A rental firm hires drones to farms for spreading fertiliser, seed and slug pellets. Its customers are farmers and contractors, not trained pilots. Units are packed into vans, landed hard, left in dew and put away dusty. The firm needs an eight-rotor or similar multi-rotor drone with folding arms and a granule spreader. It must follow the ground's height by itself over sloping fields and give the pilot a forward view.

One person must unfold it and change packs without tools. A broken blade is changed in the field with hex keys. After the loss of one motor, the drone must still hold its height and land.

It uses the firm's existing battery packs: 44.4 V, 12 Ah, 4.0 kg, 195 × 151 × 68 mm plus a 60 mm handle in front, with grooves along both sides and a lead with a QS8 plug. A spraying kit may follow, so leave places to hold its 10 mm hoses.

| Need | Target or limit |
|---|---|
| Payload | 10 kg of dry granules, 0.5 to 5 mm, about 1 kg per litre |
| Mass with pack, hopper empty | 13.8 kg |
| Hover at full load | 9 min on one pack, drawing 3.5 kW at most |
| Landing, hopper full | 3 g without damage |
| Folded for the van | 850 × 850 mm, 650 mm high |
| Emptying a full hopper | within 2 min |
| Spread width, flying 2 m up | at least 4 m |
| Surroundings | dew, light rain, corrosive fertiliser dust |
| Volume | 3,000 a year |
| Price to the firm, without packs | 6,000 euros |

The designer's answer:

**What the load asks of rotors and legs**

My piece-by-piece estimate is 15.2 kg with pack and wires, so I size for 25.2 kg at take-off, not for the 23.8 kg that the brief implies.

- Hover: 247 N on eight 533 mm propellers (1.785 m²) takes 247^1.5 / √(2 × 1.225 × 1.785) = 1.86 kW in the air. If half the electrical power gets there, that is 3.7 kW, or 464 W a rotor.
- Peak: the controllers limit each rotor to 17 A, or 755 W. By the same working that lifts 43 N, or 4.4 kg.
- Landing: 25.2 × 3 × 9.81 = 742 N, or 185 N a leg.

**Layout**

| Choice | Taken | Rejected, and why |
|---|---|---|
| Rotors | Eight | Six of equal disc area need 615 mm propellers. With one lost and its opposite idle, four carry 6.3 kg each; with eight, six carry 4.2 kg |
| Fold | Sideways, in pairs on four forks | Downward: a 405 mm arm from 508 mm up leaves the rotor's axis about 100 mm off the ground, where motors get knocked in loading |
| Hopper's weight | Hung on the leg frames | Hung on the body: its 470 N landing load would pass through the leg sockets |
| Tubes | Aluminium | Carbon saves about 0.54 kg of the tubes' 1.34 kg, but it costs more, and the drone's price isn't worked out yet |

Rotors stand 750 mm from the centre and 574 mm apart, which leaves 41 mm between propeller circles. Folded, with the blades laid back along the arms, the drone measures about 770 × 770 mm.

**Arms that fold and still stay straight**

Each 35 mm root tube carries two 25 mm arms, all with 1 mm walls. At peak thrust an arm sees 43 × 0.342 = 14.7 N m where it leaves its hinge end. That is 34 MPa on 435 mm³, against about 275 MPa yield. The root tube sees 2 × 43 × 0.591 = 51 N m at its saddle bolt, or 66 MPa on the drilled section. Neither sum counts the notches at the holes or vibration, so fatigue is still to be worked out and tested.

The arm swings into a slotted stub of the fork. A threaded sleeve then slides over the stub, bars the slot and tightens on a cone, with 2.5 mm of travel left for wear. Eight turns release it, and a ring on the arm stops it before it leaves its thread. The thread has room for nylon that swells.

**Pieces, materials and processes**

| Family | Material | Process, and what it asks of the shape |
|---|---|---|
| Decks | 6061, 1.5 mm | Laser-cut; flat |
| Tubes, legs, skids | 6061 | Sawn drawn tube; all but the skids cross-drilled in a jig |
| Saddles, leg sockets, leg clamps | 6061 | Sawn extrusion; one constant section |
| Forks, hinge ends, sleeves, pods, blades, tray, spreader | PA6-GF30 | Injection moulding; even walls and draft |
| Body shells, grille, camera bar | ASA, for sunlight | Injection moulding |
| Hopper | HDPE | Rotational moulding; its loose neck sizes need soft joints |
| Motor base, bell, pod cover | A380 | Die casting; base and bell are machined at their seats |
| Shafts, spindle, blade bushes | Stainless 303 | Turning; shaft and spindle seats ground |
| Gate, stirrer, hopper lug | Stainless 304 | Laser cutting, bending |
| Seals | EPDM, foam | Pressed or die-cut |

At 24,000 pods and 12,000 pairs of fork halves a year, moulds pay. The hopper is one large hollow piece at 3,000 a year, which suits a rotational mould.

**What each axis needs and has**

| Axis | Needs | Has |
|---|---|---|
| Rotor | 464 W in hover | 770 W motor, direct drive, two 688 bearings; a clip on the shaft takes the thrust |
| Disc, 1,300 rpm | 0.13 kg/s × 136 rad/s × (0.082 m)² = 0.12 N m, plus up to 0.024 for the stirrer | 0.15 N m steady, 0.21 peak; 1:1 belt, two 686 bearings |
| Stirrer, 52 rpm | To keep granules moving | 0.6 N m through a 25:1 reducer |
| Gate, 60° | About 0.02 N m under a full hopper | 0.7 N m peak, by a servo through 24 and 60 teeth |
| Radar | Its own scan | Motor and bearings inside the bought unit |
| Folds, sleeves, lid | Hand force | Hand; friction holds the lid open |

**Keeping granules where they belong**

The gate opens one outlet. A duct leads the granules past the gears and electrics to the disc. There is 7 mm between vanes and guard, for 5 mm granules. For 0.5 mm seed the gate has 0.3 mm free above it and 0.1 mm below; whether warped mouldings let it leak is to be tested. A skirt shields the tail and the radar and leaves 160° open. The spreader twists off by a 40° bayonet, locked by a knob, for cleaning. Its cable is tied to a leg, so carrying it away means cutting the ties.

**Landing on a leaning leg**

The legs lean 16°, so each foot stands 132 mm outboard of its socket. In a level landing on slippery ground the socket sees at most 185 × 0.132 = 24.4 N m. The leg tube sees 84 MPa at the socket's mouth. A third screw, inboard of the two socket bolts, resists the splay. An 8 mm bearer above it leads the bending into the saddle bolts.

**Bought parts, power and cables**

Frameless motors, radar, camera, satellite receiver, radio, gearmotor, servo, reducer and bearings are bought. In hover the pack gives 3,700 / 44.4 = 83 A through a socket rated for 110 A. AWG6 wires lead to a power board that fuses each arm at 20 A.

Arm looms run inside the tubes, shut by slit rubber plugs at the ends. Radar and spreader cables are tied to the legs and plug into the belly. Clips at the leg sockets hold 10 mm spraying hoses, and so do prongs under the forks. At 6.4 mm apart these would take only thinner ones, so they stand 9 mm apart at the root and 9.3 mm at the hose's middle, which squeezes it by 0.7 mm. They sit 10.6 mm to the side of the root tube's axis: on the axis a hose would run into the antennas under two of the forks, while here 10.2 mm are free between antenna and pivot nut. The boards are to be varnished, with plugs and terminals masked, and water that passes the intake filter meets a baffle and drains out.

**Assembly and service**

1. Clamp the root tubes between saddles and decks, with the flight controller.
2. Lay in the looms, fit the power board, close the forks on the arms, and fit pods, motors and controllers.
3. Fit the belly, leg sockets and left leg frame, connect the battery socket and close the top shell.
4. Hang the hopper on the left frame and raise the right frame to it.
5. Twist on the spreader, then fit blades and pack.

A blade comes off with four screws and two hex keys. The pack slides out forward once its plug is pulled and its latch pressed.

**Check against the brief**

| Target | Verdict |
|---|---|
| 10 kg payload | To be tested. There is room at 1 kg/L: funnel 5.7 L + belt 5.9 L − walls and battery well 1 L = 10.6 L, but granules poured in at the rear heap up and must be shaken level. Urea at 0.75 kg/L fills it at about 8 kg |
| 13.8 kg | Missed: about 15.2 kg, to be weighed |
| 9 min, 3.5 kW | Missed: 533 Wh / 3.7 kW = 8.6 min from full to flat; to be tested |
| 3 g landing | Level landing: tubes have margin, with 84 of about 275 MPa in the legs. Landings on one side, hopper mounts and mouldings to be tested |
| Folded size | Met: about 770 × 770 × 576 mm, against 850 × 850 × 650 mm |
| Empty in 2 min | To be tested: 10 / 0.13 = 77 s at the estimated flow |
| 4 m width | To be tested: 11 m/s at the vanes and 0.64 s of fall give 7 m without air drag |
| One motor lost | Missed: 4.2 kg needed, about 4.4 kg there at 44.4 V, so little is left for steering. With the pack down to 42 V, 17 A lift only 4.2 kg. Four of the six rotors turn one way and two the other, so equal lift also spins the drone: stronger motors, controllers and fuses are needed, sized for uneven lift and steering, and add mass; then to be tested, with the heating of the battery socket, as six rotors at 17 A already draw 102 A of its 110 A. The model below doesn't have these stronger parts yet, which holds up its release |
| No tools to unfold or change packs | Met as drawn: ribbed sleeves turn by hand, and the pack needs only its plug pulled and its latch pressed. One person's effort is to be tried |
| Blade change with hex keys | Met with two keys. A plain screw put back dry can work loose and throw a blade, and thread-locking fluid would ground the drone until it has set. So the blade and hub screws carry a nylon patch, which grips at once; as it wears, each spare blade comes with four new screws |
| Own ground following, forward view | Provided by radar and camera; to be tested in flight |
| Existing packs, 10 mm hoses | Packs not shown yet: the bay leaves 0.5 mm a side, but the guide studs have only 0.15 mm in the grooves. The brief gives neither the grooves' size and height nor the toe that the latch catches, so they must be measured on the firm's packs before the moulds for tray, latch and catch are made. Hoses met at the leg sockets and the forks; the prongs' hold in flight, and the radio's range beside a full hose, to be tested with the spraying kit |
| Dew, rain, dust | To be tested |
| 3,000 a year | Served by moulds, extrusions and laser cutting |
| 6,000 euros | Not costed: pieces, moulds and assembly must be priced before release. Aluminium tubes and repeated parts help |

The excess mass is the main weakness. At 25.2 kg the drone also passes the 25 kg at which many countries' rules change, so such users must load less. Would the firm accept 15.2 kg empty and 8.6 kg of granules, with whatever the stronger motors add taken off the granules? At 23.8 kg that needs 3.4 kW and gives 9.4 min from full to flat. Both pass narrowly, on a guessed efficiency and with nothing kept for landing, so a hover test must come first. If not, at least 1.4 kg and the motors' extra mass must come off, of which carbon tubes give 0.54 kg at a higher price. Other trade-offs:

- A whole arm's loom ends at the power board, so changing an arm means opening the body. So does changing the intake filter, as the grille is screwed on from inside.
- Two arms carry no storage hook and rely on pivot friction to stay folded. If a trial in a van shakes them loose, they need a strap.
- The disc motor has only about 5 % of steady torque to spare with the stirrer at full load, before friction in reducer, belt, bearings and seal, which may use it up. This stays open until the torque is measured; if it falls short, the gate must open less: 0.1 kg/s needs 0.09 N m, plus up to 0.024 for the stirrer, and still empties the hopper in 100 s.
- There is no stop button on the aircraft: the hand controller stops the motors, and pulling the plug isolates it. That hand passes under the propellers, so the flight controller is set to stop the rotors itself if the link fails on the ground, and to keep them locked after plugging in until the pilot starts them. Both settings are to be tested with the blades off.

design.py (build123d, millimetres) builds the pieces and their assembly, and ends with product, the parts list, where each made piece names the folder of its shop programs. Its other words: bodies: what moves as one, the first standing still; joins: how the copies of a body hold; joints: a tree, each at 0 in the pose drawn; stops: copies that meet at the end of a range; couples: gears, screws, belts and cables; order: each copy with the way it comes from, and how far; show: about six seconds of the product at work; limbs: a latch, tab or flap that bends as part of its piece; carries: the load of its use; yearly: how many are made in a year; spec: the ratings, loads, sizes and flows of such a product; drives: what moves each axis; tools: tool points with their payload; balances: it walks, flies, swims or balances; unit: two parts of one bought reducer or screw; harnesses: wires and cables with their ends, holds and runs, cut to length. Part 1 of 4:

FILE: design.py
"""Eight-rotor farm drone with folding arms, granule spreader and terrain radar. The nose points to -x, the radar to -y."""

import math
from functools import cache

from build123d import *


# Layout
ARM_Z = 508  # plane of all tube axes
MOTOR_R, FORK_R = 750, 366  # from the centre to the rotors, and to where two arm axes meet
ROOTS = (135, 225, 315, 45)
ARMS = ((135, 1), (225, -1), (225, 1), (315, -1), (315, 1), (45, -1), (45, 1), (135, -1))  # root and hand of rotors 1 to 8; +1 turns anticlockwise
ROTOR_POSE = (20, 50, 115, 75, 140, 40, 15, 60)  # heading of each propeller
HALF_PITCH = math.radians(180 / len(ARMS))
SPREAD = math.degrees(math.atan2(MOTOR_R * math.sin(HALF_PITCH), MOTOR_R * math.cos(HALF_PITCH) - FORK_R))
PIVOT_S = 30  # fold pivot, along the arm from the fork's centre
ARM_L = MOTOR_R * math.sin(HALF_PITCH) / math.sin(math.radians(SPREAD)) - PIVOT_S
FOLD, INNER_FOLD, OUTER_FOLD, BLADE_SPLAY = 100, 99.4, 88.1, 12  # to the stop; where the two arms of a stowed pair hook together; their blades turned apart
DRAFT, BORE_DRAFT, CAST_DRAFT = 1, 0.6, 3
M3_FREE, M4_FREE, M5_FREE, PILOT, SMALL_PILOT = 3.4, 4.5, 5.5, 2.3, 1.75
WIDE_M3, WIDE_M4 = (3.2, 9, 0.8), (4.3, 12, 1)  # ISO 7093 washers
NYLON_M6, WAVE_M6, WAVE_M3, WAVE_GAP = (6.4, 12, 1.6), (6.4, 12, 0.5), (3.2, 7, 0.5), 0.6  # light wave springs, pressed into WAVE_GAP
DOWEL_D, DOWEL_L, DOWEL_SEAT = 3, 5, 3.05  # ISO 2338 pins, bonded in
BOND, SQUEEZE = 0.1, 0.7  # on the diameter: play of a bonded seat, and oversize of rubber in its seat

ROOT_D, ARM_D, LEG_D = 35, 25, 20
TUBE_WALL = 1
ROOT_START = 80

# Body
BODY_X, BODY_Y, BODY_CORNER, BODY_BOW, BODY_ROUND = 122, 127, 138, 540, 14
BODY_TOP, BELLY_Z = 30, -70  # from the arm plane, as all heights of the body
BELLY_Y, FLANK_ANGLE = 56, 32
POCKET_X, POCKET_Y = 80, 72  # recesses for the leg sockets
LID_CHANNEL, LID_STEP = 58, 1.5
SHELL_WALL, SHELL_DRAFT, LAP = 2.2, 1.5, 2
SEAM_T, SEAM_GAP, SEAM_W = 1.5, 1, 2.2  # foam strips in the lap, squeezed by a third
GROMMET_D, GROMMET_SEAT = 43, 39
SHELL_SCREW_X, PILLAR_Z = 20, 10
DECK_T, DECK_INSET, DECK_Z = 1.5, 4, 20  # DECK_Z: their inner faces
DECK_WINDOW = (38, 70, 22)  # from, to and half width along each root
SIDE_WINDOW = (29, 62, 28)  # the like toward each side
SADDLE_L, SADDLE_W, SADDLE_R, SADDLE_GAP = 40, 54, 102, 0.5
BEARER_T, LEG_PAD_T = 8, 2.5  # the pad stands proud of the shell, which the legs therefore do not load
SHOULDER_Z, LEG_SEAT_Z = (-DECK_Z - DECK_T - BEARER_T - t for t in (SHELL_WALL, LEG_PAD_T))
BEARER_CORNERS = [(32, 116, 4), (72, 116, 6), (77, 110, 4), (77, 67, 4), (66, 67, 4), (42, 75, 4), (32, 100, 4)]
SADDLE_HOLES = [(0, 0)] + [(u, v) for u in (-12, 12) for v in (-22.5, 22.5)]
GRILLE_W, GRILLE_H, GRILLE_DEPTH, GRILLE_Z, GRILLE_SLOTS, GRILLE_PITCH = 98, 40, 10, -42, 9, 8.5
INTAKE_W, INTAKE_H = 72, 28
BAFFLE_X, BAFFLE_TOP, DRAINS = -96, -25, [(x, y) for x in (-108, -84) for y in (-30, 30)]  # water that passes the filter runs down the baffle and out
EXHAUST_X, EXHAUST_W, EXHAUST_PITCH, EXHAUST_SLOTS = (78, 108), 2.5, 6, 7  # the power board's cooling air leaves downward
PANEL_W, PANEL_H, PANEL_Z, PANEL_DEPTH = 20, 26, -45, 0.8  # sunk panel in the belly's rear face
BAR_W, BAR_H, BAR_DEPTH, BAR_Z, SPOT_Y = 130, 20, 13, -11.5, 46
GRILLE_SCREW_Y, BAR_SCREW_Y = 43.5, 60
PORTS = [(92, -30), (92, 30)]  # radar and spreader sockets in the belly
FEED_X, FEED_Y, FEED_Z, FEED_PITCH, FEED_D = 4, -38, -40, 15, 7.2  # battery wires through the left recess
TERMINAL_W, TERMINAL_H, CABLE_LUG_T = 9, 7, 1.5  # their ring lugs are screwed to the power board
TERMINAL_PINS, TERMINAL_HOLE = [(2.54 * (i - 1.5), 2.54 * (j - 1.5)) for i in range(4) for j in range(4)], 1.5
POWER_Z, POWER_T, POWER_SIZE = -50.5, 2, (140, 112)
POWER_HOLES = [(x, y) for x in (-64, 64) for y in (-14, 14)]
ARM_PLUG, SIGNAL_PLUG, LINK_PLUG, THROTTLE_PLUG, PAYLOAD_PLUG_X = (46, 8), (34, 6), (-19, -50), (0, 38), 60  # sockets of the power board
CONTROL_SIZE, CONTROL_HOLE, BOARD_T = 54, 22, 1.6
DAMPER_H, DAMPER_SEAT, CONTROL_PLATE_T, CONTROL_POST = 7, 5, 1.5, (3, 4.2, 5)  # the controller's plate floats on four balls
RADIO_X, RADIO_SIZE, RADIO_HOLE, AERIAL_X, AERIAL_Y = 94, (34, 48, 11), 18, -14.5, (12, -12)
GNSS_X, GNSS_PATCH, GNSS_HOLE = -48, 25, 18

# Fork, along the root from its centre; stub, hinge end and sleeve, along the arm from the pivot
FORK_BACK, FORK_SEAT, FORK_H, FORK_WALL, FORK_RIB = -48, -14, 20.5, 3, 2
FORK_CEILING, FORK_DECK, FORK_BOSS = 14.7, 17.5, 19.5
ROOT_BOLT_U, CROTCH_U, ANTENNA_U = -31, 37.5, 22
FORK_RIBS_U = (-46.5, -39, -23)
STUB_START, STUB_END, STUB_D, STUB_TIP, STUB_LIP = 11, 34, 36, 34, 5
LOCK_D, LOCK_PITCH = 31, 3  # thread of the sleeve, cut after moulding
LOCK_ROOTS = (26.7, 31.2)  # male and female, with room for nylon that swells
BARREL_D, BARREL_START, BARREL_END, TUBE_START = 29.2, 9, 63, 12
BARREL_THROAT, BARREL_PIN_S = 19, 24  # the pin clocks the tube in the hinge end
CHEEK_R, CHEEK_IN, PIVOT_BORE, WASHER_T = 9, 9.6, 4.1, 0.8
SLEEVE_D, SLEEVE_END, SLEEVE_TRAVEL, SLEEVE_RIBS, TAKE_UP = 40, 55, 24, 8, 2.5  # TAKE_UP: travel left to tighten on the cone
CLIP_W, CLIP_WALL = 10, 2.2
CLIP_S = SLEEVE_END + SLEEVE_TRAVEL + CLIP_W / 2
CLAMP_SCREW_Z, SLIT, CLIP_EARS = -18.5, 1.6, (-3, 7)
HOOK_NOSE, HOOK_ROOT, HOOK_FLEX = (46, -17.3), (13, -29.7), 3
GUIDE_S, GUIDE_T, GUIDE_SLIT, LOOM_D, COAX_D = (56, ARM_L - 50), 6, 1, 6.4, 1.4  # slit plugs that shut each arm tube round its loom
ROOT_GUIDE_R, ROOT_GUIDE_V, COAX_Z = (FORK_R + FORK_SEAT - GUIDE_T / 2, ROOT_START + GUIDE_T / 2), 7, 10  # the like at both ends of each root tube
PLAIN_RINGS = (6, 7)  # the arms on the right carry no hook; a hook only ties a folded pair together, which the friction of its pivots holds
ANTENNA_ROOTS, ANTENNA_L, ANTENNA_D, ANTENNA_STUD = (135, 315), 106, 10, 10.5

# Pod and motor, from the rotor axis and the arm plane
POD_D, POD_WALL, POD_BOTTOM, POD_TOP = 75, 2.4, -15, 16
POD_CEILING, POD_SEAL, POD_GROOVE = 13.2, (56, 1.5), (2, 1.15)  # the roof, its O-ring, and width and depth of the groove
NECK_D, NECK_END, NECK_SEAT, POD_CLAMPS, POD_LUG = 30, -74, -37, (-68, -56), 5
POD_LOCKS, POD_LOCK_SEAT, POD_LOCK_HOLE = ((POD_CLAMPS[0], 1), (-43, -1)), 17, 3.1  # screws above and below, whose tips in the tube set the rotor upright
MOTOR_BOLT_R, MOTOR_BOSS_D, MOTOR_TAP, COVER_BOLT_R, COVER_SEAT, MOTOR_BOLTS = 20, 6.6, 8.2, 29, -14.3, (45, 135, 225, 315)
LEAD_X, LEAD_PITCH, LEAD_D, LEAD_SLOT = 20, 4, 2.9, 6  # the stator's three leads and their grommet
LENS_W, LENS_H, LENS_Z = 37, 13, 3
ESC_D, ESC_Z, COVER_T, BRIDGE_X = 68, -11, 2, 10
SUPPLY_PADS, PHASE_PADS, WIRE_HOLE = [(-23.5, 0), (-23.5, 6)], [(22, -6), (22, 0), (22, 6)], 1.9
RING_TOP, RING_BAND, RING_VENTS, BASE_FLOOR, BASE_FLOOR_R = 26, 23, 30, 18.5, 33
STATOR_D, STATOR_BORE, STATOR_Z, STATOR_H, STATOR_TEETH, MAGNETS = 60, 21, 29, 10, 24, 28
MOTOR_BEARING, MOTOR_BEARING_Z, TUBE_TOP, LIP_BORE = (8, 16, 5), (17, 34.5), 41, 14
MOTOR_D, YOKE_BORE, YOKE_Z, BELL_Z, BELL_TOP, BELL_VANES = 68, 65, 27, 44, 51, 12
SHAFT_END, BEARING_FIT, SHAFT_PRESS, MOTOR_SEAT = 14.5, 0.004, 0.03, 16.02  # shaft k5; the outer rings slide in and are bonded
BLADE_PIVOT, BLADE_SEAT, BLADE_ROOT_T, BLADE_ROOT_D, POST_Y = 22, 54.6, 4.4, 18, 10
BLADE_BUSH_D, BLADE_BUSH_Z, BLADE_TAP_Z = 6, BLADE_SEAT - 1.5, 45.5  # each blade turns on a steel bush that is sunk in the bell
BLADE_Z = BLADE_SEAT + WAVE_GAP + NYLON_M6[2] + BLADE_ROOT_T / 2
CLAMP_Z, CLAMP_T = BLADE_Z + BLADE_ROOT_T / 2 + NYLON_M6[2], 2.5
PROP_PITCH, BLADE_EDGE = 178, 0.9
# radius, leading edge, trailing edge, thickness, share of the full pitch angle
BLADE_ROWS = [(33, 7, -7, 4.2, 0), (44, 9, -10, 4.2, 0.15), (58, 14, -21, 4.2, 0.55), (76, 18, -33, 4.2, 0.9), (100, 18, -32, 4, 1), (135, 16, -27, 3.6, 1),
              (175, 13, -22, 3, 1), (215, 10, -17, 2.4, 1), (248, 7, -13, 1.9, 1), (266.5, 2, -9, 1.4, 1)]

# Legs: heights run up the leg from the skid's axis, +y is inboard
SKID_Y, SKID_L, CAP_D, CAP_L, CAP_END = 243, 448, 30, 52, 5
LEG_X, LEG_LEAN, LEG_START, LEG_END = 54, 16, 13, 474
TEE_D, TEE_L, TEE_TOP, TEE_SCREW_T = 25, 34, 45, 26
BEAM_H, BEAM_WALL, BEAM_SLOT, BEAM_SCREW_X = 16, 3.5, 3.4, 36
BEAM_FACE = BEAM_SLOT / 2 + BEAM_WALL
LOW_BEAM_T, RADAR_BEAM_T, HOPPER_BEAM_T, PLUG_T, HOLDER_CLAMP_T = 53, 227, 286, 316, 406
SOCKET_T, SOCKET_D, SOCKET_BOLT_X, SOCKET_SCREWS, EAR_REACH, EAR_HOLE, EAR_FACE, EAR_SLIT = 446, 26, 15.5, (7, 19), 21, 16, 5.5, 1.2
HEEL_Y, HEEL_T, HEEL_RECESS = 17, 6, 8  # a third screw inboard holds each socket against splay
LEG_CLAMP_H, LEG_CLAMP_BOSS, BALL_REACH, BALL_D, BALL_NECK = 20, 18, 26, 15, 13
RAIL_L, RAIL_LEG, RAIL_T = 62, 15, 2
RADAR_Z, RADAR_D, RADOME_Y, RADAR_END, RADAR_HOLE = 183, 110, 228, 356, 18
BRACKET_T, BRACKET_W, BRACKET_DROP, BRACKET_FOOT, BRACKET_HOLE = 4, 84, 20, 28, 26

# Hopper: height, front, rear, half width, corner radius
HOPPER_FOOT, HOPPER_KNEE = (140, -56, 57, 57, 54), (283, -177, 146, 133, 78)
HOPPER_TOP, HOPPER_SLOPE, HOPPER_WALL, KNEE_ROUND, TOP_ROUND = 358, 7, 3, 55, 26
MOUTH_D, MOUTH_Z, SPOUT_D = 128, 128, 122
NECK_PLAY, FOAM_T, FOAM_GAP = 0.8, 1.5, 1  # a side, for necks that stray by 1 %; foam gaskets, free and fitted
RIDGES, RIDGE_R, RIDGE_OUT, RIDGE_Z, RIDGE_CREST, CLAW_SPAN, CLAW_H = (30, 150, 230, 310), 40, 3.2, 135, 3, 16, 4.5
KEY_RIDGE, BAYONET_TURN, STOP_Z, STOP_HEAD = 118, 40, 141.5, 4.5  # a fifth ridge bars the wrong ways on, and a screw head ends the turn
SPOUT_GASKET_T, SPOUT_GAP, KNOB_HOLE = 4, 2.9, 6.5
COLLAR_RIVETS, RIVET_Z, RIVET_D, COLLAR_WALL, COLLAR_PLAY = (45, 135, 225, 315), 7.5, 3.2, 4, 1.5  # the filler's collar is riveted, not screwed on
FILLER_AT, FILLER_TILT, FILLER_H, FILLER_BORE = (204, 0, 370), 14, 15, 114
CHUTE_ROWS = [(20, 170, 0, 48, 56), (112, 272, 7, 70, 84)]  # x, z, tilt and half axes of the chute under the filler
LID_D, LID_Z, LID_T, LID_HINGE, LID_OPEN, LID_LUG = 140, 20.5, 2.5, (-77, 15), 98, 13
GASKET_T, GASKET_W = 3, 3  # soft foam, squeezed by a third
BAIL_AT, BAIL_W, BAIL_WIRE, BAIL_CATCH, BAIL_RAMP = (73, 7), 18, 1.6, 0.4, 35
LUG_T, LUG_W, LUG_SCREW_X, LUG_SCREW_Z, LUG_SHELF_Z = 3, 44, 14, 319, 305
BATTERY_SIZE, BATTERY_REAR, BATTERY_Z, HANDLE_L = (195, 151, 68), 62, 350, 60
TRAY_WALL, TRAY_PLAY, TRAY_FRONT, TRAY_REAR, TRAY_Y, TRAY_RIM, TRAY_FLARE = 2.5, 0.5, -104, 75, 87.5, 384, 4
TRAY_SCREWS = [(x, y) for x in (-88, 55) for y in (-92, 92)]
RIVET_NUT_L = 14  # closed blind rivet nuts in the roof, 2 wider than their thread
STUD_X, STUD_Z = (-70, 20), 376  # guide studs in the battery's grooves
LATCH_W, LATCH_T, LATCH_TIP, LATCH_ROOT, LATCH_PRESS = 25, 2.5, -252, -134, 8
BATTERY_TOE, LATCH_CATCH, LATCH_UNDERCUT, LATCH_PLAY, LATCH_SCREWS = 32, 4, 25, 1.2, [(-127, -12), (-127, 12)]
CATCH_W, CATCH_L = 38, 28
PLUG_AT, PLUG_SIZE, PLUG_PITCH, CUP_L, HOLDER_L = (-84, 28.5, 436), (15, 34, 22), 14, 8, 24.5  # mouth of the battery socket on the left leg frame
PLUG_GRIP, PLUG_DEPTH, LEAD_FORK = 18, 14, 16  # the pack's two wires leave their sleeve LEAD_FORK before the plug

# Spreader: heights from the top of the disc guard
SPREADER_Z, SPREADER_WALL, HOUSING_D, HOUSING_H, DRIVE_DECK = 67, 2.5, 100, 39, 16
COLLAR_D, COLLAR_TOP, CONE_Z, KNOB_Z, KNOB_SEAT = 135, 78, (46, 59), 71, 75
GUARD_D, SKIRT_H, DISC_D, DISC_Z, VANES, VANE_H = 185, 21, 164, -21, 6, 9  # 7 mm round the vanes passes the largest granule
BOX_X, BOX_Y, BOX_TOP, NOSE_X, NOSE_Y, NOSE_Z = 40, 88, 58.5, 27, 122, (27, 52)
COLUMN_R, COLUMNS = 53.5, (20, 160, 230, 310)
DISC_BEARING, DISC_BEARING_Z, DISC_SEAT, SEAL_D, SEAL_Z = (6, 13, 5), (16, 26), 12.94, 14, 33
SPINDLE_FLAT, SPINDLE_ENDS, STIRRER_Z = 2.5, (-18, 48), 65.5
REDUCER_D, REDUCER_Z, REDUCER_TOP, REDUCER_EAR_R, REDUCER_EAR_Z, REDUCER_EARS, REDUCTION = 22, HOUSING_H + SPREADER_WALL, 64, 15, 46, (112, 292), 25  # the stirrer turns at 52 rpm
BELT_CENTRES, BELT_ANGLE, PULLEY_D, TUNNEL_W = 70, 106, 12.2, 19  # GT2, 20 teeth, 180 mm belt
MODULE, GATE_TEETH, PINION_TEETH, SERVO_ANGLE = 1.5, 60, 24, 75
GATE_Z, GATE_T, GATE_TRAVEL, GATE_HUB = 37.2, 1.5, 60, 17
# One outlet passes 0.13 kg/s, which takes 0.12 N m to throw; from its place the vanes carry the granules to the guard's open side
OUTLET, OUTLET_SPAN, OUTLET_R, LIP_SPAN = 10, 52, (18, 40), 22
SERVO_HOLES, GEARMOTOR_HOLE, GEARMOTOR_D, BELT_TAKE_UP = (-19.5, 8.5), 8.5, 25, 0.8
STIRRER_W, STIRRER_T, STIRRER_FLAT, STIRRER_WING, STIRRER_RISE = 11, 1.5, 17, 21, 55
STIRRER_DRIVE = 4.5  # across the two flats of the reducer's shaft, whose shoulders carry the stirrer
SPREADER_BOARD, SPREADER_BOARD_AT = (47, 36), (0, 100, 35)
SPREADER_BOARD_HOLES, SPREADER_BOARD_RESTS = [(-19, 13.5), (19, 13.5)], [(-12, -8.5), (5, -8.5)]

CUT, KEEP = Mode.SUBTRACT, Mode.INTERSECT
ALONG_X, ALONG_Y = Plane.YZ, Plane.ZX


def tan(degrees):
    return math.tan(math.radians(degrees))


def sin(degrees):
    return math.sin(math.radians(degrees))


def cos(degrees):
    return math.cos(math.radians(degrees))


def polar(r, degrees):
    return r * cos(degrees), r * sin(degrees)


def point(frame, x=0, y=0, z=0):
    """A point of a frame, in the frame that holds it."""
    return [round(v, 4) for v in (frame * Pos(x, y, z)).position]


def way(frame, x=0, y=0, z=0):
    return [round(v, 6) for v in (frame * Pos(x, y, z)).position - frame.position]


# Frames
BODY = Pos(0, 0, ARM_Z)
FRONT = Plane((-BODY_X, 0, 0), x_dir=(0, -1, 0), z_dir=(-cos(SHELL_DRAFT), 0, -sin(SHELL_DRAFT)))  # the belly's front face
ROOT_FRAMES = [BODY * Rot(0, 0, a) for a in ROOTS]
FORK_FRAMES = [at * Pos(FORK_R, 0, 0) for at in ROOT_FRAMES]
STUB = {hand: Rot(0, 0, hand * SPREAD) * Pos(PIVOT_S, 0, 0) for hand in (1, -1)}
ARM_FRAMES = [FORK_FRAMES[ROOTS.index(root)] * STUB[hand] for root, hand in ARMS]
POD_FRAMES = [at * Pos(ARM_L, 0, 0) for at in ARM_FRAMES]
ROTOR_FRAMES = [Pos(at.position) * Rot(0, 0, a) for at, a in zip(POD_FRAMES, ROTOR_POSE)]
BLADE_FRAMES = [at * Rot(0, 0, a) * Pos(BLADE_PIVOT, 0, 0) for at in ROTOR_FRAMES for a in (0, 180)]
LEFT = Pos(0, -SKID_Y, CAP_D / 2) * Rot(-LEG_LEAN, 0, 0)
RIGHT = Rot(0, 0, 180) * LEFT
LEG_FRAMES = [side * Pos(x, 0, 0) for side in (LEFT, RIGHT) for x in (-LEG_X, LEG_X)]
SHOULDER_T = (ARM_Z + LEG_SEAT_Z - CAP_D / 2) / cos(LEG_LEAN)
SHOULDER_Y = SKID_Y - SHOULDER_T * sin(LEG_LEAN)
ROOF = Pos(0, 0, HOPPER_TOP) * Rot(0, -HOPPER_SLOPE, 0)
TRAY = ROOF * Pos(0, 0, FOAM_GAP)
FILLER = Pos(*FILLER_AT) * Rot(0, FILLER_TILT, 0)
SPREADER = Pos(0, 0, SPREADER_Z)
FLIP = Rot(180, 0, 0)
TO_X, TO_Y, FROM_X, FROM_Y = Rot(0, 90, 0), Rot(-90, 0, 0), Rot(0, -90, 0), Rot(90, 0, 0)  # turn +z to +x, +y, -x, -y

LEG_SEATS = [Rot(0, 0, a) * Pos(x, -SHOULDER_Y, LEG_SEAT_Z) for a in (0, 180) for x in (-LEG_X, LEG_X)]
SOCKET_BOLTS = [(x + dx, y) for y in (-SHOULDER_Y, SHOULDER_Y) for x in (-LEG_X, LEG_X) for dx in (-SOCKET_BOLT_X, SOCKET_BOLT_X)]
SHELL_SCREWS = [(x, y) for y in (-SHOULDER_Y, SHOULDER_Y) for x in (-SHELL_SCREW_X, SHELL_SCREW_X)]
CONTROL_HOLES = [(x, y) for x in (-CONTROL_HOLE, CONTROL_HOLE) for y in (-CONTROL_HOLE, CONTROL_HOLE)]
DAMPER_HOLES = [polar(CONTROL_HOLE, 90 * k) for k in range(4)]
TERMINALS = [(FEED_X + side * FEED_PITCH / 2, FEED_Y) for side in (-1, 1)]
MOTOR_HOLES, COVER_HOLES = ([polar(r, a) for a in MOTOR_BOLTS] for r in (MOTOR_BOLT_R, COVER_BOLT_R))
LEAD_HOLES = [(LEAD_X, k * LEAD_PITCH) for k in (-1, 0, 1)]
PIVOTS = [polar(PIVOT_S, hand * SPREAD) for hand in (1, -1)]
FORK_BOLTS = [(ROOT_BOLT_U, 0), (CROTCH_U, 0)]
BLADE_HOLES, POST_HOLES = [(-BLADE_PIVOT, 0), (BLADE_PIVOT, 0)], [(0, -POST_Y), (0, POST_Y)]
COLUMN_HOLES = [polar(COLUMN_R, a) for a in COLUMNS]
GEARMOTOR_AT = polar(BELT_CENTRES, BELT_ANGLE)
SERVO_AT = polar(MODULE * (GATE_TEETH + PINION_TEETH) / 2, SERVO_ANGLE)
REDUCER_HOLES = [polar(REDUCER_EAR_R, a) for a in REDUCER_EARS]
BAYONET_STOP = Rot(0, 0, RIDGES[0] - CLAW_SPAN / 2 - math.degrees(STOP_HEAD / SPOUT_D)) * Pos(SPOUT_D / 2, 0, STOP_Z) * TO_X
RIVET_SEATS = [Rot(0, 0, a) * Pos(MOUTH_D / 2 + COLLAR_WALL - 0.1, 0, RIVET_Z) * TO_X for a in COLLAR_RIVETS]
CONTACTS = [(0, -PLUG_PITCH / 2), (0, PLUG_PITCH / 2)]
HOPPER_Y = HOPPER_KNEE[3]
BUSH_Z = point(LEFT, 0, BALL_REACH, PLUG_T)[2]
BRACKET_KNEE = point(LEFT, 0, -BEAM_FACE, RADAR_BEAM_T - BRACKET_DROP)  # where the radar bracket's inner face bends
RADAR = Pos(0, BRACKET_KNEE[1] - BRACKET_T, RADAR_Z) * FROM_Y
BAY_Y = BATTERY_SIZE[1] / 2 + TRAY_PLAY
BATTERY_FRONT = BATTERY_REAR - BATTERY_SIZE[0]
WELL = (-92, BATTERY_REAR + 5, BAY_Y + TRAY_WALL + 1)  # the hopper's opening under the tray: front, rear, half width


# Features
def outline(corners):
    """A face through (x, y) corners; a third number rounds that corner."""
    with BuildSketch() as sketch:
        area = sum(a[0] * b[1] - a[1] * b[0] for a, b in zip(corners, [*corners[1:], corners[0]]))
        Polygon(*[c[:2] for c in (corners if area > 0 else corners[::-1])], align=None)
        for x, y, radius in (c for c in corners if len(c) == 3):
            fillet(sketch.vertices().sort_by_distance((x, y, 0))[0], radius)
    return sketch.sketch


def rectangle(x0, x1, y0, y1, radius=0):
    with BuildSketch() as sketch, Locations(((x0 + x1) / 2, (y0 + y1) / 2)):
        RectangleRounded(abs(x1 - x0), abs(y1 - y0), radius) if radius else Rectangle(abs(x1 - x0), abs(y1 - y0))
    return sketch.sketch


def slot(a, b, width):
    with BuildSketch() as sketch, Locations(((a[0] + b[0]) / 2, (a[1] + b[1]) / 2)):
        SlotCenterToCenter(math.dist(a, b), width, rotation=math.degrees(math.atan2(b[1] - a[1], b[0] - a[0])))
    return sketch.sketch


def circle(d, x=0, y=0):
    with BuildSketch() as sketch, Locations((x, y)):
        Circle(d / 2)
    return sketch.sketch


def ellipse(a, b):
    with BuildSketch() as sketch:
        Ellipse(a, b)
    return sketch.sketch


def sector(r0, r1, middle, span, radius=0):
    """A piece of a ring, with rounded corners."""
    a, b = middle - span / 2, middle + span / 2
    with BuildSketch() as sketch:
        with BuildLine():
            ThreePointArc(polar(r1, a), polar(r1, middle), polar(r1, b))
            Line(polar(r1, b), polar(r0, b))
            ThreePointArc(polar(r0, b), polar(r0, middle), polar(r0, a))
            Line(polar(r0, a), polar(r1, a))
        make_face()
        if radius:
            fillet(sketch.vertices(), radius)
    return sketch.sketch


def pad(sketch, z0, z1, draft=0, on=Plane.XY, mode=Mode.ADD):
    """Extrudes a sketch from z0 to z1 of a plane; draft narrows it toward z1."""
    up = on.z_dir * math.copysign(1, z1 - z0)
    faces = [f if f.normal_at().dot(up) > 0 else -f for f in (on.offset(z0) * sketch).faces()]
    return extrude(faces, abs(z1 - z0), taper=draft, mode=mode)


def block(x0, x1, y0, y1, z0, z1, radius=0, draft=0, on=Plane.XY, mode=Mode.ADD):
    """A block with rounded upright edges; draft narrows it toward z1."""
    (x0, x1), (y0, y1), d = sorted((x0, x1)), sorted((y0, y1)), abs(z1 - z0) * tan(draft)
    if not draft:
        return pad(rectangle(x0, x1, y0, y1, radius), z0, z1, on=on, mode=mode)
    far = rectangle(x0 + d, x1 - d, y0 + d, y1 - d, radius and max(radius - d, 0.2))
    return loft([on.offset(z0) * rectangle(x0, x1, y0, y1, radius), on.offset(z1) * far], ruled=True, mode=mode)


def pegs(spots, d, z0, z1, draft=0, on=Plane.XY, mode=Mode.ADD):
    """Round bosses of diameter d at z0; draft narrows them toward z1."""
    h, up = abs(z1 - z0), on.z_dir * math.copysign(1, z1 - z0)
    with Locations(*[Plane(on.from_local_coords((x, y, z0)), x_dir=on.x_dir, z_dir=up) for x, y in spots]):
        foot = (Align.CENTER, Align.CENTER, Align.MIN)
        return Cone(d / 2, d / 2 - h * tan(draft), h, align=foot, mode=mode) if draft else Cylinder(d / 2, h, align=foot, mode=mode)


def holes(spots, d, z0, z1, draft=0, on=Plane.XY):
    return pegs(spots, d, z0, z1, draft, on, CUT)


def turned(profile, on=Plane.XY, mode=Mode.ADD):
    """Revolves (radius, height) corners about the plane's z axis."""
    return revolve(Plane(on.origin, x_dir=on.x_dir, z_dir=-on.y_dir) * outline(profile), Axis(on.origin, on.z_dir), mode=mode)


def ring(bore, d, z0, z1, on=Plane.XY, mode=Mode.ADD):
    return turned([(bore / 2, z0), (d / 2, z0), (d / 2, z1), (bore / 2, z1)], on, mode)


def flatted(d, flat):
    """A round with one flat toward +x."""
    with BuildSketch() as sketch:
        Circle(d / 2)
        add(rectangle(flat, d, -d, d), mode=CUT)
    return sketch.sketch


def double_flatted(d, across):
    """A round with flats toward +x and -x."""
    with BuildSketch() as sketch:
        Circle(d / 2)
        Rectangle(across, 2 * d, mode=KEEP)
    return sketch.sketch


def gear(teeth, which, backlash=0.15):
    """Involute teeth of 20 degrees on their root circle; tooth 0 points to +x."""
    pitch = MODULE * teeth / 2
    base, root, tip = pitch * cos(20), pitch - 1.25 * MODULE, pitch + MODULE
    involute = lambda r: math.degrees(math.tan(math.acos(base / r)) - math.acos(base / r))
    half = lambda r: 90 / teeth - math.degrees(backlash / 2 / pitch) + involute(pitch) - involute(r)
    radii = [max(base, root - 0.2) + (tip - max(base, root - 0.2)) * k / 4 for k in range(5)]
    with BuildSketch() as tooth:
        with BuildLine():
            flanks = [[polar(r, side * half(r)) for r in radii] for side in (-1, 1)]
            Spline(*flanks[0])
            Line(flanks[0][-1], flanks[1][-1])
            Spline(*flanks[1][::-1])
            Polyline(flanks[1][0], polar(root - 1, half(radii[0])), polar(root - 1, -half(radii[0])), flanks[0][0])
        make_face()
    with BuildSketch() as sketch:
        Circle(root)
        add([tooth.sketch.rotate(Axis.Z, 360 / teeth * k) for k in which])
    return sketch.sketch


CENTRE = [(0, 0)]


# Body
def body_plan(inset):
    """The body from above: flat ends, bowed sides, and a corner face for each root tube."""
    with BuildSketch() as plan:
        Rectangle(2 * (BODY_X - inset), 4 * BODY_Y)
        Rectangle(2 * (BODY_CORNER - inset), 2 * (BODY_CORNER - inset), rotation=45, mode=KEEP)
        for side in (1, -1):
            add(circle(2 * (BODY_BOW - inset), 0, side * (BODY_Y - BODY_BOW)), mode=KEEP)
        fillet(plan.vertices(), BODY_ROUND - inset)
    return plan.sketch


@cache
def lid_form(inset):
    top = BODY_TOP - inset
    with BuildPart() as form:
        loft([body_plan(inset), Pos(0, 0, top) * body_plan(inset + top * tan(2 * SHELL_DRAFT))], ruled=True)
        fillet(form.edges().group_by(Axis.Z)[-1], 8 - inset)
        edge, floor = LID_CHANNEL + inset / 10, top - LID_STEP
        pad(outline([(-edge, floor), (edge, floor), (edge + 16, floor + 2 * LID_STEP), (-edge - 16, floor + 2 * LID_STEP)]), -BODY_Y, BODY_Y, on=ALONG_X, mode=CUT)
    return form.part


@cache
def belly_form(inset):
    bottom, edge, reach = BELLY_Z + inset, BELLY_Y - inset * tan(FLANK_ANGLE / 2), 90
    flank = [(edge, bottom, 40 - inset), (edge + reach, bottom + reach * tan(FLANK_ANGLE)), (edge + reach, 1)]
    with BuildPart() as form:
        pad(body_plan(inset), 0, bottom - 1, SHELL_DRAFT)
        pad(outline(flank + [(-c[0], *c[1:]) for c in flank[::-1]]), -BODY_Y, BODY_Y, on=ALONG_X, mode=KEEP)
        under = [e for f in form.faces() if f.normal_at().Z < -0.5 for e in f.edges()]
        fillet([e for e in under if under.count(e) == 1], 6 - inset)
        for side in (1, -1):
            block(-POCKET_X - inset, POCKET_X + inset, side * (POCKET_Y - inset), side * 2 * BODY_Y, SHOULDER_Z + inset, BELLY_Z, 6 + inset, -SHELL_DRAFT, mode=CUT)
    return form.part


def root_notches(d=GROMMET_SEAT, mode=CUT):
    for a in ROOTS:
        pegs(CENTRE, d, BODY_CORNER - 6, BODY_CORNER + 1, on=ALONG_X.rotated((0, 0, a)), mode=mode)


def make_top_shell():
    with BuildPart() as shell:
        add(lid_form(0))
        add(lid_form(SHELL_WALL), mode=CUT)
        pad(body_plan(SHELL_WALL / 2), -1, LAP + SEAM_GAP, mode=CUT)
        root_notches()
        pegs(SHELL_SCREWS, 7.6, BODY_TOP - 1, PILLAR_Z, BORE_DRAFT)  # bosses for M3 inserts
        holes(SHELL_SCREWS, 4, PILLAR_Z, PILLAR_Z + 4)
        holes(SHELL_SCREWS, 3.8, PILLAR_Z, BODY_TOP - SHELL_WALL, BORE_DRAFT)
    return shell.part


def seam_strip(axis):
    """The stretch of the shells' seam, from grommet to grommet, that lies farthest along that axis."""
    with BuildSketch() as seam:
        add(body_plan(SHELL_WALL / 2))
        add(body_plan(SHELL_WALL / 2 + SEAM_W), mode=CUT)
        for a in ROOTS[:2]:
            Rectangle(4 * BODY_CORNER, GROMMET_SEAT - 0.4, rotation=a, mode=CUT)
    return seam.faces().sort_by(axis)[-1]


def make_end_gasket():
    with BuildPart() as gasket:
        pad(seam_strip(Axis.X), 0, SEAM_T)
    return gasket.part


def make_side_gasket():
    with BuildPart() as gasket:
        pad(seam_strip(Axis.Y).rotate(Axis.Z, -90), 0, SEAM_T)
    return gasket.part


def front_openings(mode=CUT):
    """Air intake, screw holes and the camera's lead"""
    through = dict(z0=-BODY_X - 1, z1=-BODY_X + 6, on=ALONG_X, mode=mode)
    block(-INTAKE_W / 2, INTAKE_W / 2, GRILLE_Z - INTAKE_H / 2, GRILLE_Z + INTAKE_H / 2, radius=3, **through)
    pegs([(side * y, z) for y, z in ((GRILLE_SCREW_Y, GRILLE_Z), (BAR_SCREW_Y, BAR_Z)) for side in (1, -1)], M3_FREE, **through)
    pegs([(0, BAR_Z)], 10, **through)


def feed_opening():
    return slot((FEED_Z, FEED_X - FEED_PITCH / 2), (FEED_Z, FEED_X + FEED_PITCH / 2), FEED_D + 4)


def rear_panel(reach, mode):
    face = Plane(Rot(0, 0, 180) * Location(FRONT))
    block(-PANEL_W / 2, PANEL_W / 2, PANEL_Z - PANEL_H / 2, PANEL_Z + PANEL_H / 2, -PANEL_DEPTH, reach, 1.5, -5, face, mode)


def leg_pad_plan():
    x = SOCKET_BOLT_X + 5
    return outline([(-x, -5, 4), (x, -5, 4), (x, 4, 4), (4, HEEL_Y + 5, 4), (-4, HEEL_Y + 5, 4), (-x, 4, 4)])


def make_bottom_shell():
    floor = BELLY_Z + SHELL_WALL
    with BuildPart() as shell:
        add(belly_form(0))
        pad(body_plan(SHELL_WALL / 2 + 0.1), 0, LAP)
        add(belly_form(SHELL_WALL), mode=CUT)
        pad(body_plan(SHELL_WALL), 0, LAP, mode=CUT)
        root_notches()
        with BuildSketch(*map(Plane, LEG_SEATS)):
            add(leg_pad_plan())
            offset(amount=0.3)
        extrude(amount=LEG_PAD_T + 1, mode=CUT)
        pegs(SHELL_SCREWS, 8.2, SHOULDER_Z + 1, PILLAR_Z, BORE_DRAFT)  # pillars up to the top shell
        holes(SHELL_SCREWS, 3.5, SHOULDER_Z, PILLAR_Z, -BORE_DRAFT)
        block(BAFFLE_X - 1.1, BAFFLE_X + 1.1, -INTAKE_W / 2 - 1, INTAKE_W / 2 + 1, floor, BAFFLE_TOP, draft=BORE_DRAFT)
        holes(PORTS, 8.2, BELLY_Z, BELLY_Z + 5)
        holes(DRAINS, 5, BELLY_Z, floor)
        with BuildSketch(Plane.XY.offset(BELLY_Z)), GridLocations(0, EXHAUST_PITCH, 1, EXHAUST_SLOTS):
            add(slot(*[(x, 0) for x in EXHAUST_X], EXHAUST_W))
        extrude(amount=SHELL_WALL, mode=CUT)
        front_openings()
        rear_panel(1, CUT)
        pad(feed_opening(), -POCKET_Y - 2, -POCKET_Y + 5, on=ALONG_Y, mode=CUT)
    return shell.part


def make_root_grommet():
    bore, seat, lip = (ROOT_D - SQUEEZE) / 2, GROMMET_SEAT / 2, GROMMET_D / 2
    with BuildPart() as grommet:
        turned([(bore, -5.4), (lip - 1, -5.4), (lip - 1, -3.4), (seat, -3.4), (seat, 0), (lip, 0), (lip, 3, 1.5), (bore, 3)])
    return grommet.part


def make_feed_grommet():
    ends = (-FEED_PITCH / 2, 0), (FEED_PITCH / 2, 0)
    with BuildPart() as grommet:
        pad(slot(*ends, FEED_D + 7), 0, 2)
        pad(slot(*ends, FEED_D + 4 + SQUEEZE), 0, -5)
        holes(ends, FEED_D, -5, 2)
    return grommet.part


LOWER_DECK_HOLES = {M4_FREE: SOCKET_BOLTS, 9: SHELL_SCREWS, DAMPER_SEAT: DAMPER_HOLES, M3_FREE: POWER_HOLES + [(RADIO_X, -RADIO_HOLE), (RADIO_X, RADIO_HOLE)]}
SADDLE_BOLTS = [tuple(point(Rot(0, 0, a), SADDLE_R + u, v)[:2]) for a in ROOTS for u, v in SADDLE_HOLES]
GNSS_HOLES = [(GNSS_X, -GNSS_HOLE), (GNSS_X, GNSS_HOLE)]


def make_lower_deck():
    with BuildPart() as deck:
        pad(body_plan(DECK_INSET), 0, DECK_T)
        for a in ROOTS:
            turn = Plane.XY.rotated((0, 0, a))
            block(DECK_WINDOW[0], DECK_WINDOW[1], -DECK_WINDOW[2], DECK_WINDOW[2], 0, DECK_T, 6, on=turn, mode=CUT)  # wires and cooling air
            block(BODY_CORNER - 7, BODY_CORNER + 7, -10, 10, 0, DECK_T, 2.5, on=turn, mode=CUT)  # room for the grommet
        for side in (1, -1):  # leads between the boards, and the key for the battery terminals
            block(-SIDE_WINDOW[2], SIDE_WINDOW[2], side * SIDE_WINDOW[0], side * SIDE_WINDOW[1], 0, DECK_T, 3, mode=CUT)
        block(-BODY_X, 8 - BODY_X, -BODY_Y, BODY_Y, 0, DECK_T, mode=CUT)  # passes the screws of the camera bar
        for d, spots in LOWER_DECK_HOLES.items():
            holes(spots, d, 0, DECK_T)
        holes(SADDLE_BOLTS, M3_FREE, 0, DECK_T)
    return deck.part


def make_upper_deck():
    reach = SADDLE_R + SADDLE_L / 2
    with BuildPart() as deck:
        pad(outline([(*point(Rot(0, 0, a), reach, v)[:2], 4) for a in sorted(ROOTS) for v in (-SADDLE_W / 2, SADDLE_W / 2)]), 0, DECK_T)
        half = GNSS_PATCH / 2 + 1
        block(GNSS_X - half, GNSS_X + half, -half, half, 0, DECK_T, 2.5, mode=CUT)
        _, y, x = SIDE_WINDOW
        pad(outline([(-24, 50, 14), (-24, -y, 14), (x, -y, 14), (x + 12, -50, 14), (62, -50, 14), (62, 50, 14)]), 0, DECK_T, mode=CUT)  # hand hole over the flight controller and the battery terminals
        holes(SADDLE_BOLTS + GNSS_HOLES, M3_FREE, 0, DECK_T)
    return deck.part


def saddle_section():
    with BuildSketch() as section:
        add(rectangle(-SADDLE_W / 2, SADDLE_W / 2, SADDLE_GAP, DECK_Z, 1))
        add(circle(ROOT_D), mode=CUT)
        for side in (1, -1):
            add(rectangle(side * 20, side * SADDLE_W, 4, DECK_Z - 3.5, 1), mode=CUT)
    return section.sketch


def make_saddle():
    with BuildPart() as saddle:
        pad(saddle_section(), -SADDLE_L / 2, SADDLE_L / 2, on=ALONG_X)
        holes(SADDLE_HOLES, M3_FREE, 0, DECK_Z)
    return saddle.part


NUTTED_BOLTS = [(x, y) for x, y in SADDLE_BOLTS if abs(x) > abs(y) + 1]
BEARER_TAPS, BEARER_HOLES = ([p for p in bolts if min(p) > 0 and p not in NUTTED_BOLTS] for bolts in (SADDLE_BOLTS, SOCKET_BOLTS))
HEEL_TAP, LEG_PAD_HOLES = (LEG_X, SHOULDER_Y - HEEL_Y), [(-SOCKET_BOLT_X, 0), (SOCKET_BOLT_X, 0), (0, HEEL_Y)]


def make_control_plate():
    """Its weight tunes the dampers below the rotors' frequency"""
    with BuildPart() as plate:
        block(-CONTROL_SIZE / 2 - 1, CONTROL_SIZE / 2 + 1, -CONTROL_SIZE / 2 - 1, CONTROL_SIZE / 2 + 1, 0, CONTROL_PLATE_T, 4)
        holes(DAMPER_HOLES, DAMPER_SEAT, 0, CONTROL_PLATE_T)
        holes(CONTROL_HOLES, CONTROL_POST[1], 0, CONTROL_PLATE_T)
    return plate.part


def make_leg_pad():
    with BuildPart() as plate:
        pad(leg_pad_plan(), 0, LEG_PAD_T)
        holes(LEG_PAD_HOLES, M4_FREE, 0, LEG_PAD_T)
    return plate.part


def make_leg_bearer():
    """Between shell and lower deck: it leads a leg's bending into three bolts of the saddle"""
    with BuildPart() as bearer:
        pad(outline(BEARER_CORNERS), -BEARER_T / 2, BEARER_T / 2)
        holes(BEARER_HOLES, M4_FREE, -BEARER_T, BEARER_T)
        holes(BEARER_TAPS, 3, -BEARER_T, BEARER_T)
        holes([HEEL_TAP], 4, -BEARER_T, BEARER_T)
    return bearer.part


def front_cover(width, height, depth, screw_y):
    """An open box on the belly's front face, with two screw bosses."""
    block(-width / 2, width / 2, -height / 2, height / 2, 0, depth, 4, 4)
    block(-width / 2 + 2, width / 2 - 2, -height / 2 + 2, height / 2 - 2, 0, depth - 2, 2, 4, mode=CUT)
    pegs([(-screw_y, 0), (screw_y, 0)], 7.4, depth - 1, 0, DRAFT)
    holes([(-screw_y, 0), (screw_y, 0)], PILOT + 0.1, 0, depth - 1.8, BORE_DRAFT)


def make_grille():
    with BuildPart() as grille:
        front_cover(GRILLE_W, GRILLE_H, GRILLE_DEPTH, GRILLE_SCREW_Y)
        fillet(grille.edges().group_by(Axis.Z)[-1], 2)
        with BuildSketch(Plane.XY.offset(GRILLE_DEPTH)), GridLocations(GRILLE_PITCH, INTAKE_H / 2 + 1, GRILLE_SLOTS, 2):
            RectangleRounded(5.5, INTAKE_H / 2 - 1.5, 1.5)
        extrude(amount=-2.5, mode=CUT)
    return grille.part


def make_filter():
    with BuildPart() as mat:
        block(-INTAKE_W / 2 - 3, INTAKE_W / 2 + 3, -INTAKE_H / 2 - 3, INTAKE_H / 2 + 3, 0, GRILLE_DEPTH - 2, 3)
    return mat.part


def make_camera_bar():
    with BuildPart() as bar:
        front_cover(BAR_W, BAR_H, BAR_DEPTH, BAR_SCREW_Y)
        fillet(bar.edges().group_by(Axis.Z)[-1], 1.5)
        loft([Pos(0, 0, BAR_DEPTH) * rectangle(-21, 21, -7.5, 7.5, 2), Pos(0, 0, BAR_DEPTH + 4) * rectangle(-14, 14, -7, 7, 2)], ruled=True)  # lens hood
        loft([Pos(0, 0, BAR_DEPTH - 2) * rectangle(-20, 20, -5.8, 5.8, 1), Pos(0, 0, BAR_DEPTH + 2) * rectangle(-13, 13, -5.3, 5.3, 1)], ruled=True, mode=CUT)
        holes(CENTRE, 9.2, 0, BAR_DEPTH + 4)
        holes([(-SPOT_Y, 0), (SPOT_Y, 0)], 6.2, 0, BAR_DEPTH)
    return bar.part


# Arms
ROOT_L = FORK_R + FORK_SEAT - ROOT_START
ROOT_HOLES = (SADDLE_R - ROOT_START, FORK_R + ROOT_BOLT_U - ROOT_START)
ARM_TUBE_L = ARM_L + NECK_SEAT - TUBE_START
ARM_PIN_X, ARM_LOCKS = BARREL_PIN_S - TUBE_START, [(ARM_L + x - TUBE_START, side) for x, side in POD_LOCKS]


def pipe(d, length, on=ALONG_X):
    ring(d - 2 * TUBE_WALL, d, 0, length, on)


def make_root_tube():
    with BuildPart() as root:
        pipe(ROOT_D, ROOT_L)
        for x, d in zip(ROOT_HOLES, (M3_FREE, M4_FREE)):
            holes([(x, 0)], d, -ROOT_D, ROOT_D)
    return root.part


def make_arm_tube():
    with BuildPart() as arm:
        pipe(ARM_D, ARM_TUBE_L)
        holes([(ARM_PIN_X, 0)], DOWEL_D, 0, ARM_D)
        for x, side in ARM_LOCKS:
            holes([(x, 0)], POD_LOCK_HOLE, 0, side * ARM_D)
    return arm.part


def make_wire_guide():
    with BuildPart() as guide:
        ring(LOOM_D, ARM_D - 2 * TUBE_WALL + SQUEEZE, -GUIDE_T / 2, GUIDE_T / 2)
        block(0, ARM_D, -GUIDE_SLIT / 2, GUIDE_SLIT / 2, -GUIDE_T, GUIDE_T, mode=CUT)  # opens to take the loom; the tube presses it shut
    return guide.part


def make_root_guide():
    with BuildPart() as guide:
        pegs(CENTRE, ROOT_D - 2 * TUBE_WALL + 2 * SQUEEZE, -GUIDE_T / 2, GUIDE_T / 2)
        for x, y, d in ((0, -ROOT_GUIDE_V, LOOM_D), (0, ROOT_GUIDE_V, LOOM_D), (-COAX_Z, ROOT_GUIDE_V, COAX_D)):
            holes([(x, y)], d, -GUIDE_T, GUIDE_T)
            pad(slot((x, y), (3 * x, 3 * y), GUIDE_SLIT), -GUIDE_T, GUIDE_T, mode=CUT)
    return guide.part


FORK_CORNERS = [(FORK_SEAT, FORK_H - 1)] + [tuple(point(STUB[1], STUB_START, v)[:2]) for v in (FORK_H - 1, 1 - FORK_H)]


def fork_plan():
    return outline(FORK_CORNERS + [(x, -y) for x, y in FORK_CORNERS[::-1]])


def fork_wall(at):
    """A wall from the ceiling's edge to the joint face, its foot leaning out toward +x."""
    y, lean = FORK_H - 1, FORK_CEILING * tan(DRAFT)
    loft([at * rectangle(lean - FORK_WALL, lean, lean - y, y - lean), at * Pos(0, 0, FORK_CEILING) * rectangle(-FORK_WALL, 0, -y, y)], ruled=True)


@cache
def fork_half():
    """Half a fork, above its joint face: root socket, ribbed deck, and two slotted stubs."""
    stub, along = Plane(STUB[1]), Plane(STUB[1] * Location(ALONG_X))
    plan, (_, outer, inner) = fork_plan(), FORK_CORNERS
    with BuildPart() as wing:
        turned([(0, STUB_START - 1), (STUB_D / 2, STUB_START - 1), (STUB_D / 2, STUB_START + 1.5), (STUB_TIP / 2, STUB_END), (0, STUB_END)], along)
        fork_wall(STUB[1] * Pos(STUB_START, 0))
        block(STUB_START, STUB_END, STUB_LIP, STUB_D, -STUB_D, STUB_D, on=stub, mode=CUT)
        pad(slot((0, 0), (STUB_D, 0), 2 * FORK_CEILING), 0, STUB_END, on=along, mode=CUT)  # the arm swings out through this slot
        block(FORK_SEAT + 1, 4, FORK_H - 1 - FORK_WALL, FORK_H - 1, FORK_CEILING, 0, draft=DRAFT)  # its end is the folded stop
        pegs(CENTRE, BARREL_D + 0.05, 0, BARREL_END, on=Plane(STUB[1] * Rot(0, 0, FOLD) * Location(ALONG_X)), mode=CUT)
    with BuildPart() as half:
        pad(plan, FORK_CEILING, FORK_H, DRAFT)
        with BuildSketch(Plane.XY.offset(FORK_DECK)):
            add(plan)
            offset(amount=-FORK_RIB - 0.2)
            for x, y in PIVOTS:
                for end in ((FORK_SEAT, 0), (CROTCH_U, 0), (FORK_SEAT, y * 0.9), (outer[0], math.copysign(outer[1], y)), (x, 0)):
                    add(slot((x, y), end, FORK_RIB), mode=CUT)
        extrude(amount=FORK_H, mode=CUT)
        add([wing.part, wing.part.mirror(Plane.XZ)])
        turned([(0, FORK_BACK), (FORK_H - 0.5, FORK_BACK), (FORK_H - 0.5, FORK_SEAT - 1), (FORK_H - 2.5, FORK_SEAT + 1), (0, FORK_SEAT + 1)], ALONG_X)
        fork_wall(Pos(FORK_SEAT, 0) * Rot(0, 0, 180))
        for u in FORK_RIBS_U:
            block(u - 1.3, u + 1.3, -FORK_H - 0.5, FORK_H + 0.5, 0, FORK_H, draft=DRAFT)
        block(FORK_RIBS_U[0], FORK_SEAT - 1, -FORK_H - 1, FORK_H + 1, 0, 1.5, draft=DRAFT)  # flange along the joint
        block(inner[0] - FORK_WALL, inner[0] - 0.2, -inner[1] - 0.5, inner[1] + 0.5, FORK_CEILING, 0, draft=DRAFT)
        pegs(FORK_BOLTS[1:], 9.5, FORK_CEILING, 0, DRAFT)
        pegs(PIVOTS + FORK_BOLTS, 12, FORK_CEILING + 1, FORK_H, DRAFT)
        holes(PIVOTS + FORK_BOLTS, 9, FORK_BOSS, FORK_H)
        for end in (0, FORK_H):
            holes(PIVOTS + FORK_BOLTS, 4.15, FORK_CEILING, end, -BORE_DRAFT)
        bore = (ROOT_D + BOND) / 2
        turned([(0, FORK_BACK), (bore + 0.6, FORK_BACK), (bore, FORK_BACK + 0.6), (bore, FORK_SEAT), (FORK_CEILING - 0.2, FORK_SEAT + 1), (FORK_CEILING - 0.2, FORK_SEAT + 4), (0, FORK_SEAT + 4)], ALONG_X, CUT)
        split(bisect_by=Plane.XY)
    return half.part


def make_fork_top():
    with BuildPart() as top:
        add(fork_half())
    return top.part


def make_fork_bottom():
    with BuildPart() as bottom:
        add(fork_half())
        pegs([(ANTENNA_U, 0)], 11, FORK_DECK, FORK_H + 1, DRAFT)
        holes([(ANTENNA_U, 0)], 6.3, FORK_CEILING, FORK_H + 1)
        for y in (4.8, 16.4):  # hose clip of the spraying outfit, set aside so that a hose runs past the antenna
            block(-10, -2, y - 1.3, y + 1.3, FORK_DECK, FORK_H + 12, 0.8, DRAFT)
    return bottom.part

def make_hinge_end(stock=0):
    cheek = FORK_CEILING - WASHER_T
    with BuildPart() as end:
        turned([(0, -CHEEK_R), (BARREL_D / 2, -CHEEK_R), (BARREL_D / 2, STUB_END + 3), (LOCK_D / 2, STUB_END + 4), (LOCK_D / 2, BARREL_END - 1), (LOCK_D / 2 - 1, BARREL_END), (0, BARREL_END)], ALONG_X)
        with BuildSketch(Plane.XY.offset(-BARREL_D)):
            add(rectangle(-BARREL_D, BARREL_START, -BARREL_D, BARREL_D))
            add(slot((0, 0), (BARREL_D, 0), 2 * CHEEK_R - 0.2), mode=CUT)
        extrude(amount=2 * BARREL_D, mode=CUT)
        for side in (1, -1):
            block(-CHEEK_IN, CHEEK_IN, -BARREL_D, BARREL_START - 0.3, 0, side * BARREL_D / 2, 2, -DRAFT, ALONG_Y, CUT)  # the wires pass between the cheeks
            block(-BARREL_D, 6, -BARREL_D, BARREL_D, side * cheek, side * BARREL_D, mode=CUT)
        holes(CENTRE, BARREL_THROAT, BARREL_START - 1, TUBE_START, on=ALONG_X)
        holes(CENTRE, ARM_D + BOND - stock, BARREL_END, TUBE_START, BORE_DRAFT * bool(stock), ALONG_X)
        if not stock:
            holes(CENTRE, PIVOT_BORE, -BARREL_D, BARREL_D)
            holes([(BARREL_PIN_S, 0)], DOWEL_SEAT, 0, BARREL_D)
    return end.part


def make_sleeve(stock=0):
    r, bore, start, waist = SLEEVE_D / 2, LOCK_D / 2, STUB_START + TAKE_UP, STUB_END + 2
    cone = lambda s: (STUB_TIP / 2 + (STUB_D - STUB_TIP) / 2 * (STUB_END - s) / (STUB_END - STUB_START - 1.5), s)
    blank = [(bore - stock - 0.15, SLEEVE_END - 1), (bore - stock, STUB_END + 6.5)] if stock else []
    with BuildPart() as sleeve:
        turned([(STUB_D / 2 + 0.5, start), (r + 0.3, start), (r - 0.4, waist), (bore + 2.4, waist + 8), (bore + 2, SLEEVE_END, 0.8), (bore, SLEEVE_END), *blank, (bore, STUB_END + 4),
                cone(STUB_END + TAKE_UP), cone(start + 0.7)])  # the inner cone seats on the stub, and bars its slot
        for k in range(SLEEVE_RIBS):
            block(r - 1.5, r + 1, -3.5, 3.5, start, waist - 1, 0.8, DRAFT, Plane.XY.rotated((0, 0, 360 / SLEEVE_RIBS * k)))
    return sleeve.part


def arm_ring(hook):
    """A slit ring that one screw draws shut on the arm; on the arm folded last, the hook's nose snaps behind the rim under its neighbour's pod."""
    x, z = HOOK_NOSE
    for side in (1, -1):
        end = side * CLIP_W / 2
        pegs(CENTRE, ARM_D + 2 * CLIP_WALL, 0, end, DRAFT)
        block(CLIP_EARS[0], 4, CLAMP_SCREW_Z - 4, -ARM_D / 2, 0, end, 1, DRAFT)
        if hook:
            pad(outline([(2, -20), (6.5, -20), (11, -28.4, 3), (x - 8, -28.4, 3), (x - 3, -22), (x + 2, -22), (x + 2, -23), (x - 7, -31, 4), (8, -31, 5), (2, -22.4)]), 0, end, DRAFT)
            crest, flank = (outline([(x - 3, -22.5), (x - 0.5, z - drop), (x + 0.5, z - drop), (x + 4 - drop / 2, z - 2.5 - drop / 2), (x + 1.5, -22.5)]) for drop in (0, 3))
            loft([crest, Pos(0, 0, side * 3.5) * flank], ruled=True)  # its sloping sides ride out over the rim
    pegs([(CLAMP_SCREW_Z, 0)], 6, 2, CLIP_EARS[1], on=ALONG_X)
    for end in (CLIP_W / 2, -CLIP_W / 2):
        holes(CENTRE, ARM_D, 0, end, -0.6)
        block(-SLIT / 2, SLIT / 2, -ARM_D, 0, 0, end, draft=-DRAFT, mode=CUT)
    holes([(CLAMP_SCREW_Z, 0)], 3.1, CLIP_EARS[0], 0, on=ALONG_X)
    holes([(CLAMP_SCREW_Z, 0)], PILOT, 0, CLIP_EARS[1] + 1, BORE_DRAFT, ALONG_X)


def make_arm_clip():
    with BuildPart() as clip:
        arm_ring(hook=True)
    return clip.part


def make_stop_ring():
    with BuildPart() as stop:
        arm_ring(hook=False)
    return stop.part


def lens_window(play=0):
    return slot((-(LENS_W - LENS_H) / 2, LENS_Z), ((LENS_W - LENS_H) / 2, LENS_Z), LENS_H - play)


def lead_slot(play=0):
    return slot(LEAD_HOLES[0], LEAD_HOLES[-1], LEAD_SLOT + play)


def pod_bore(mode):
    r = ARM_D / 2
    turned([(0, NECK_END), (r + 0.5, NECK_END), (r, NECK_END + 0.5), (r, NECK_SEAT), (r - TUBE_WALL, NECK_SEAT), (r - TUBE_WALL - 0.2, -30), (0, -30)], ALONG_X, mode)
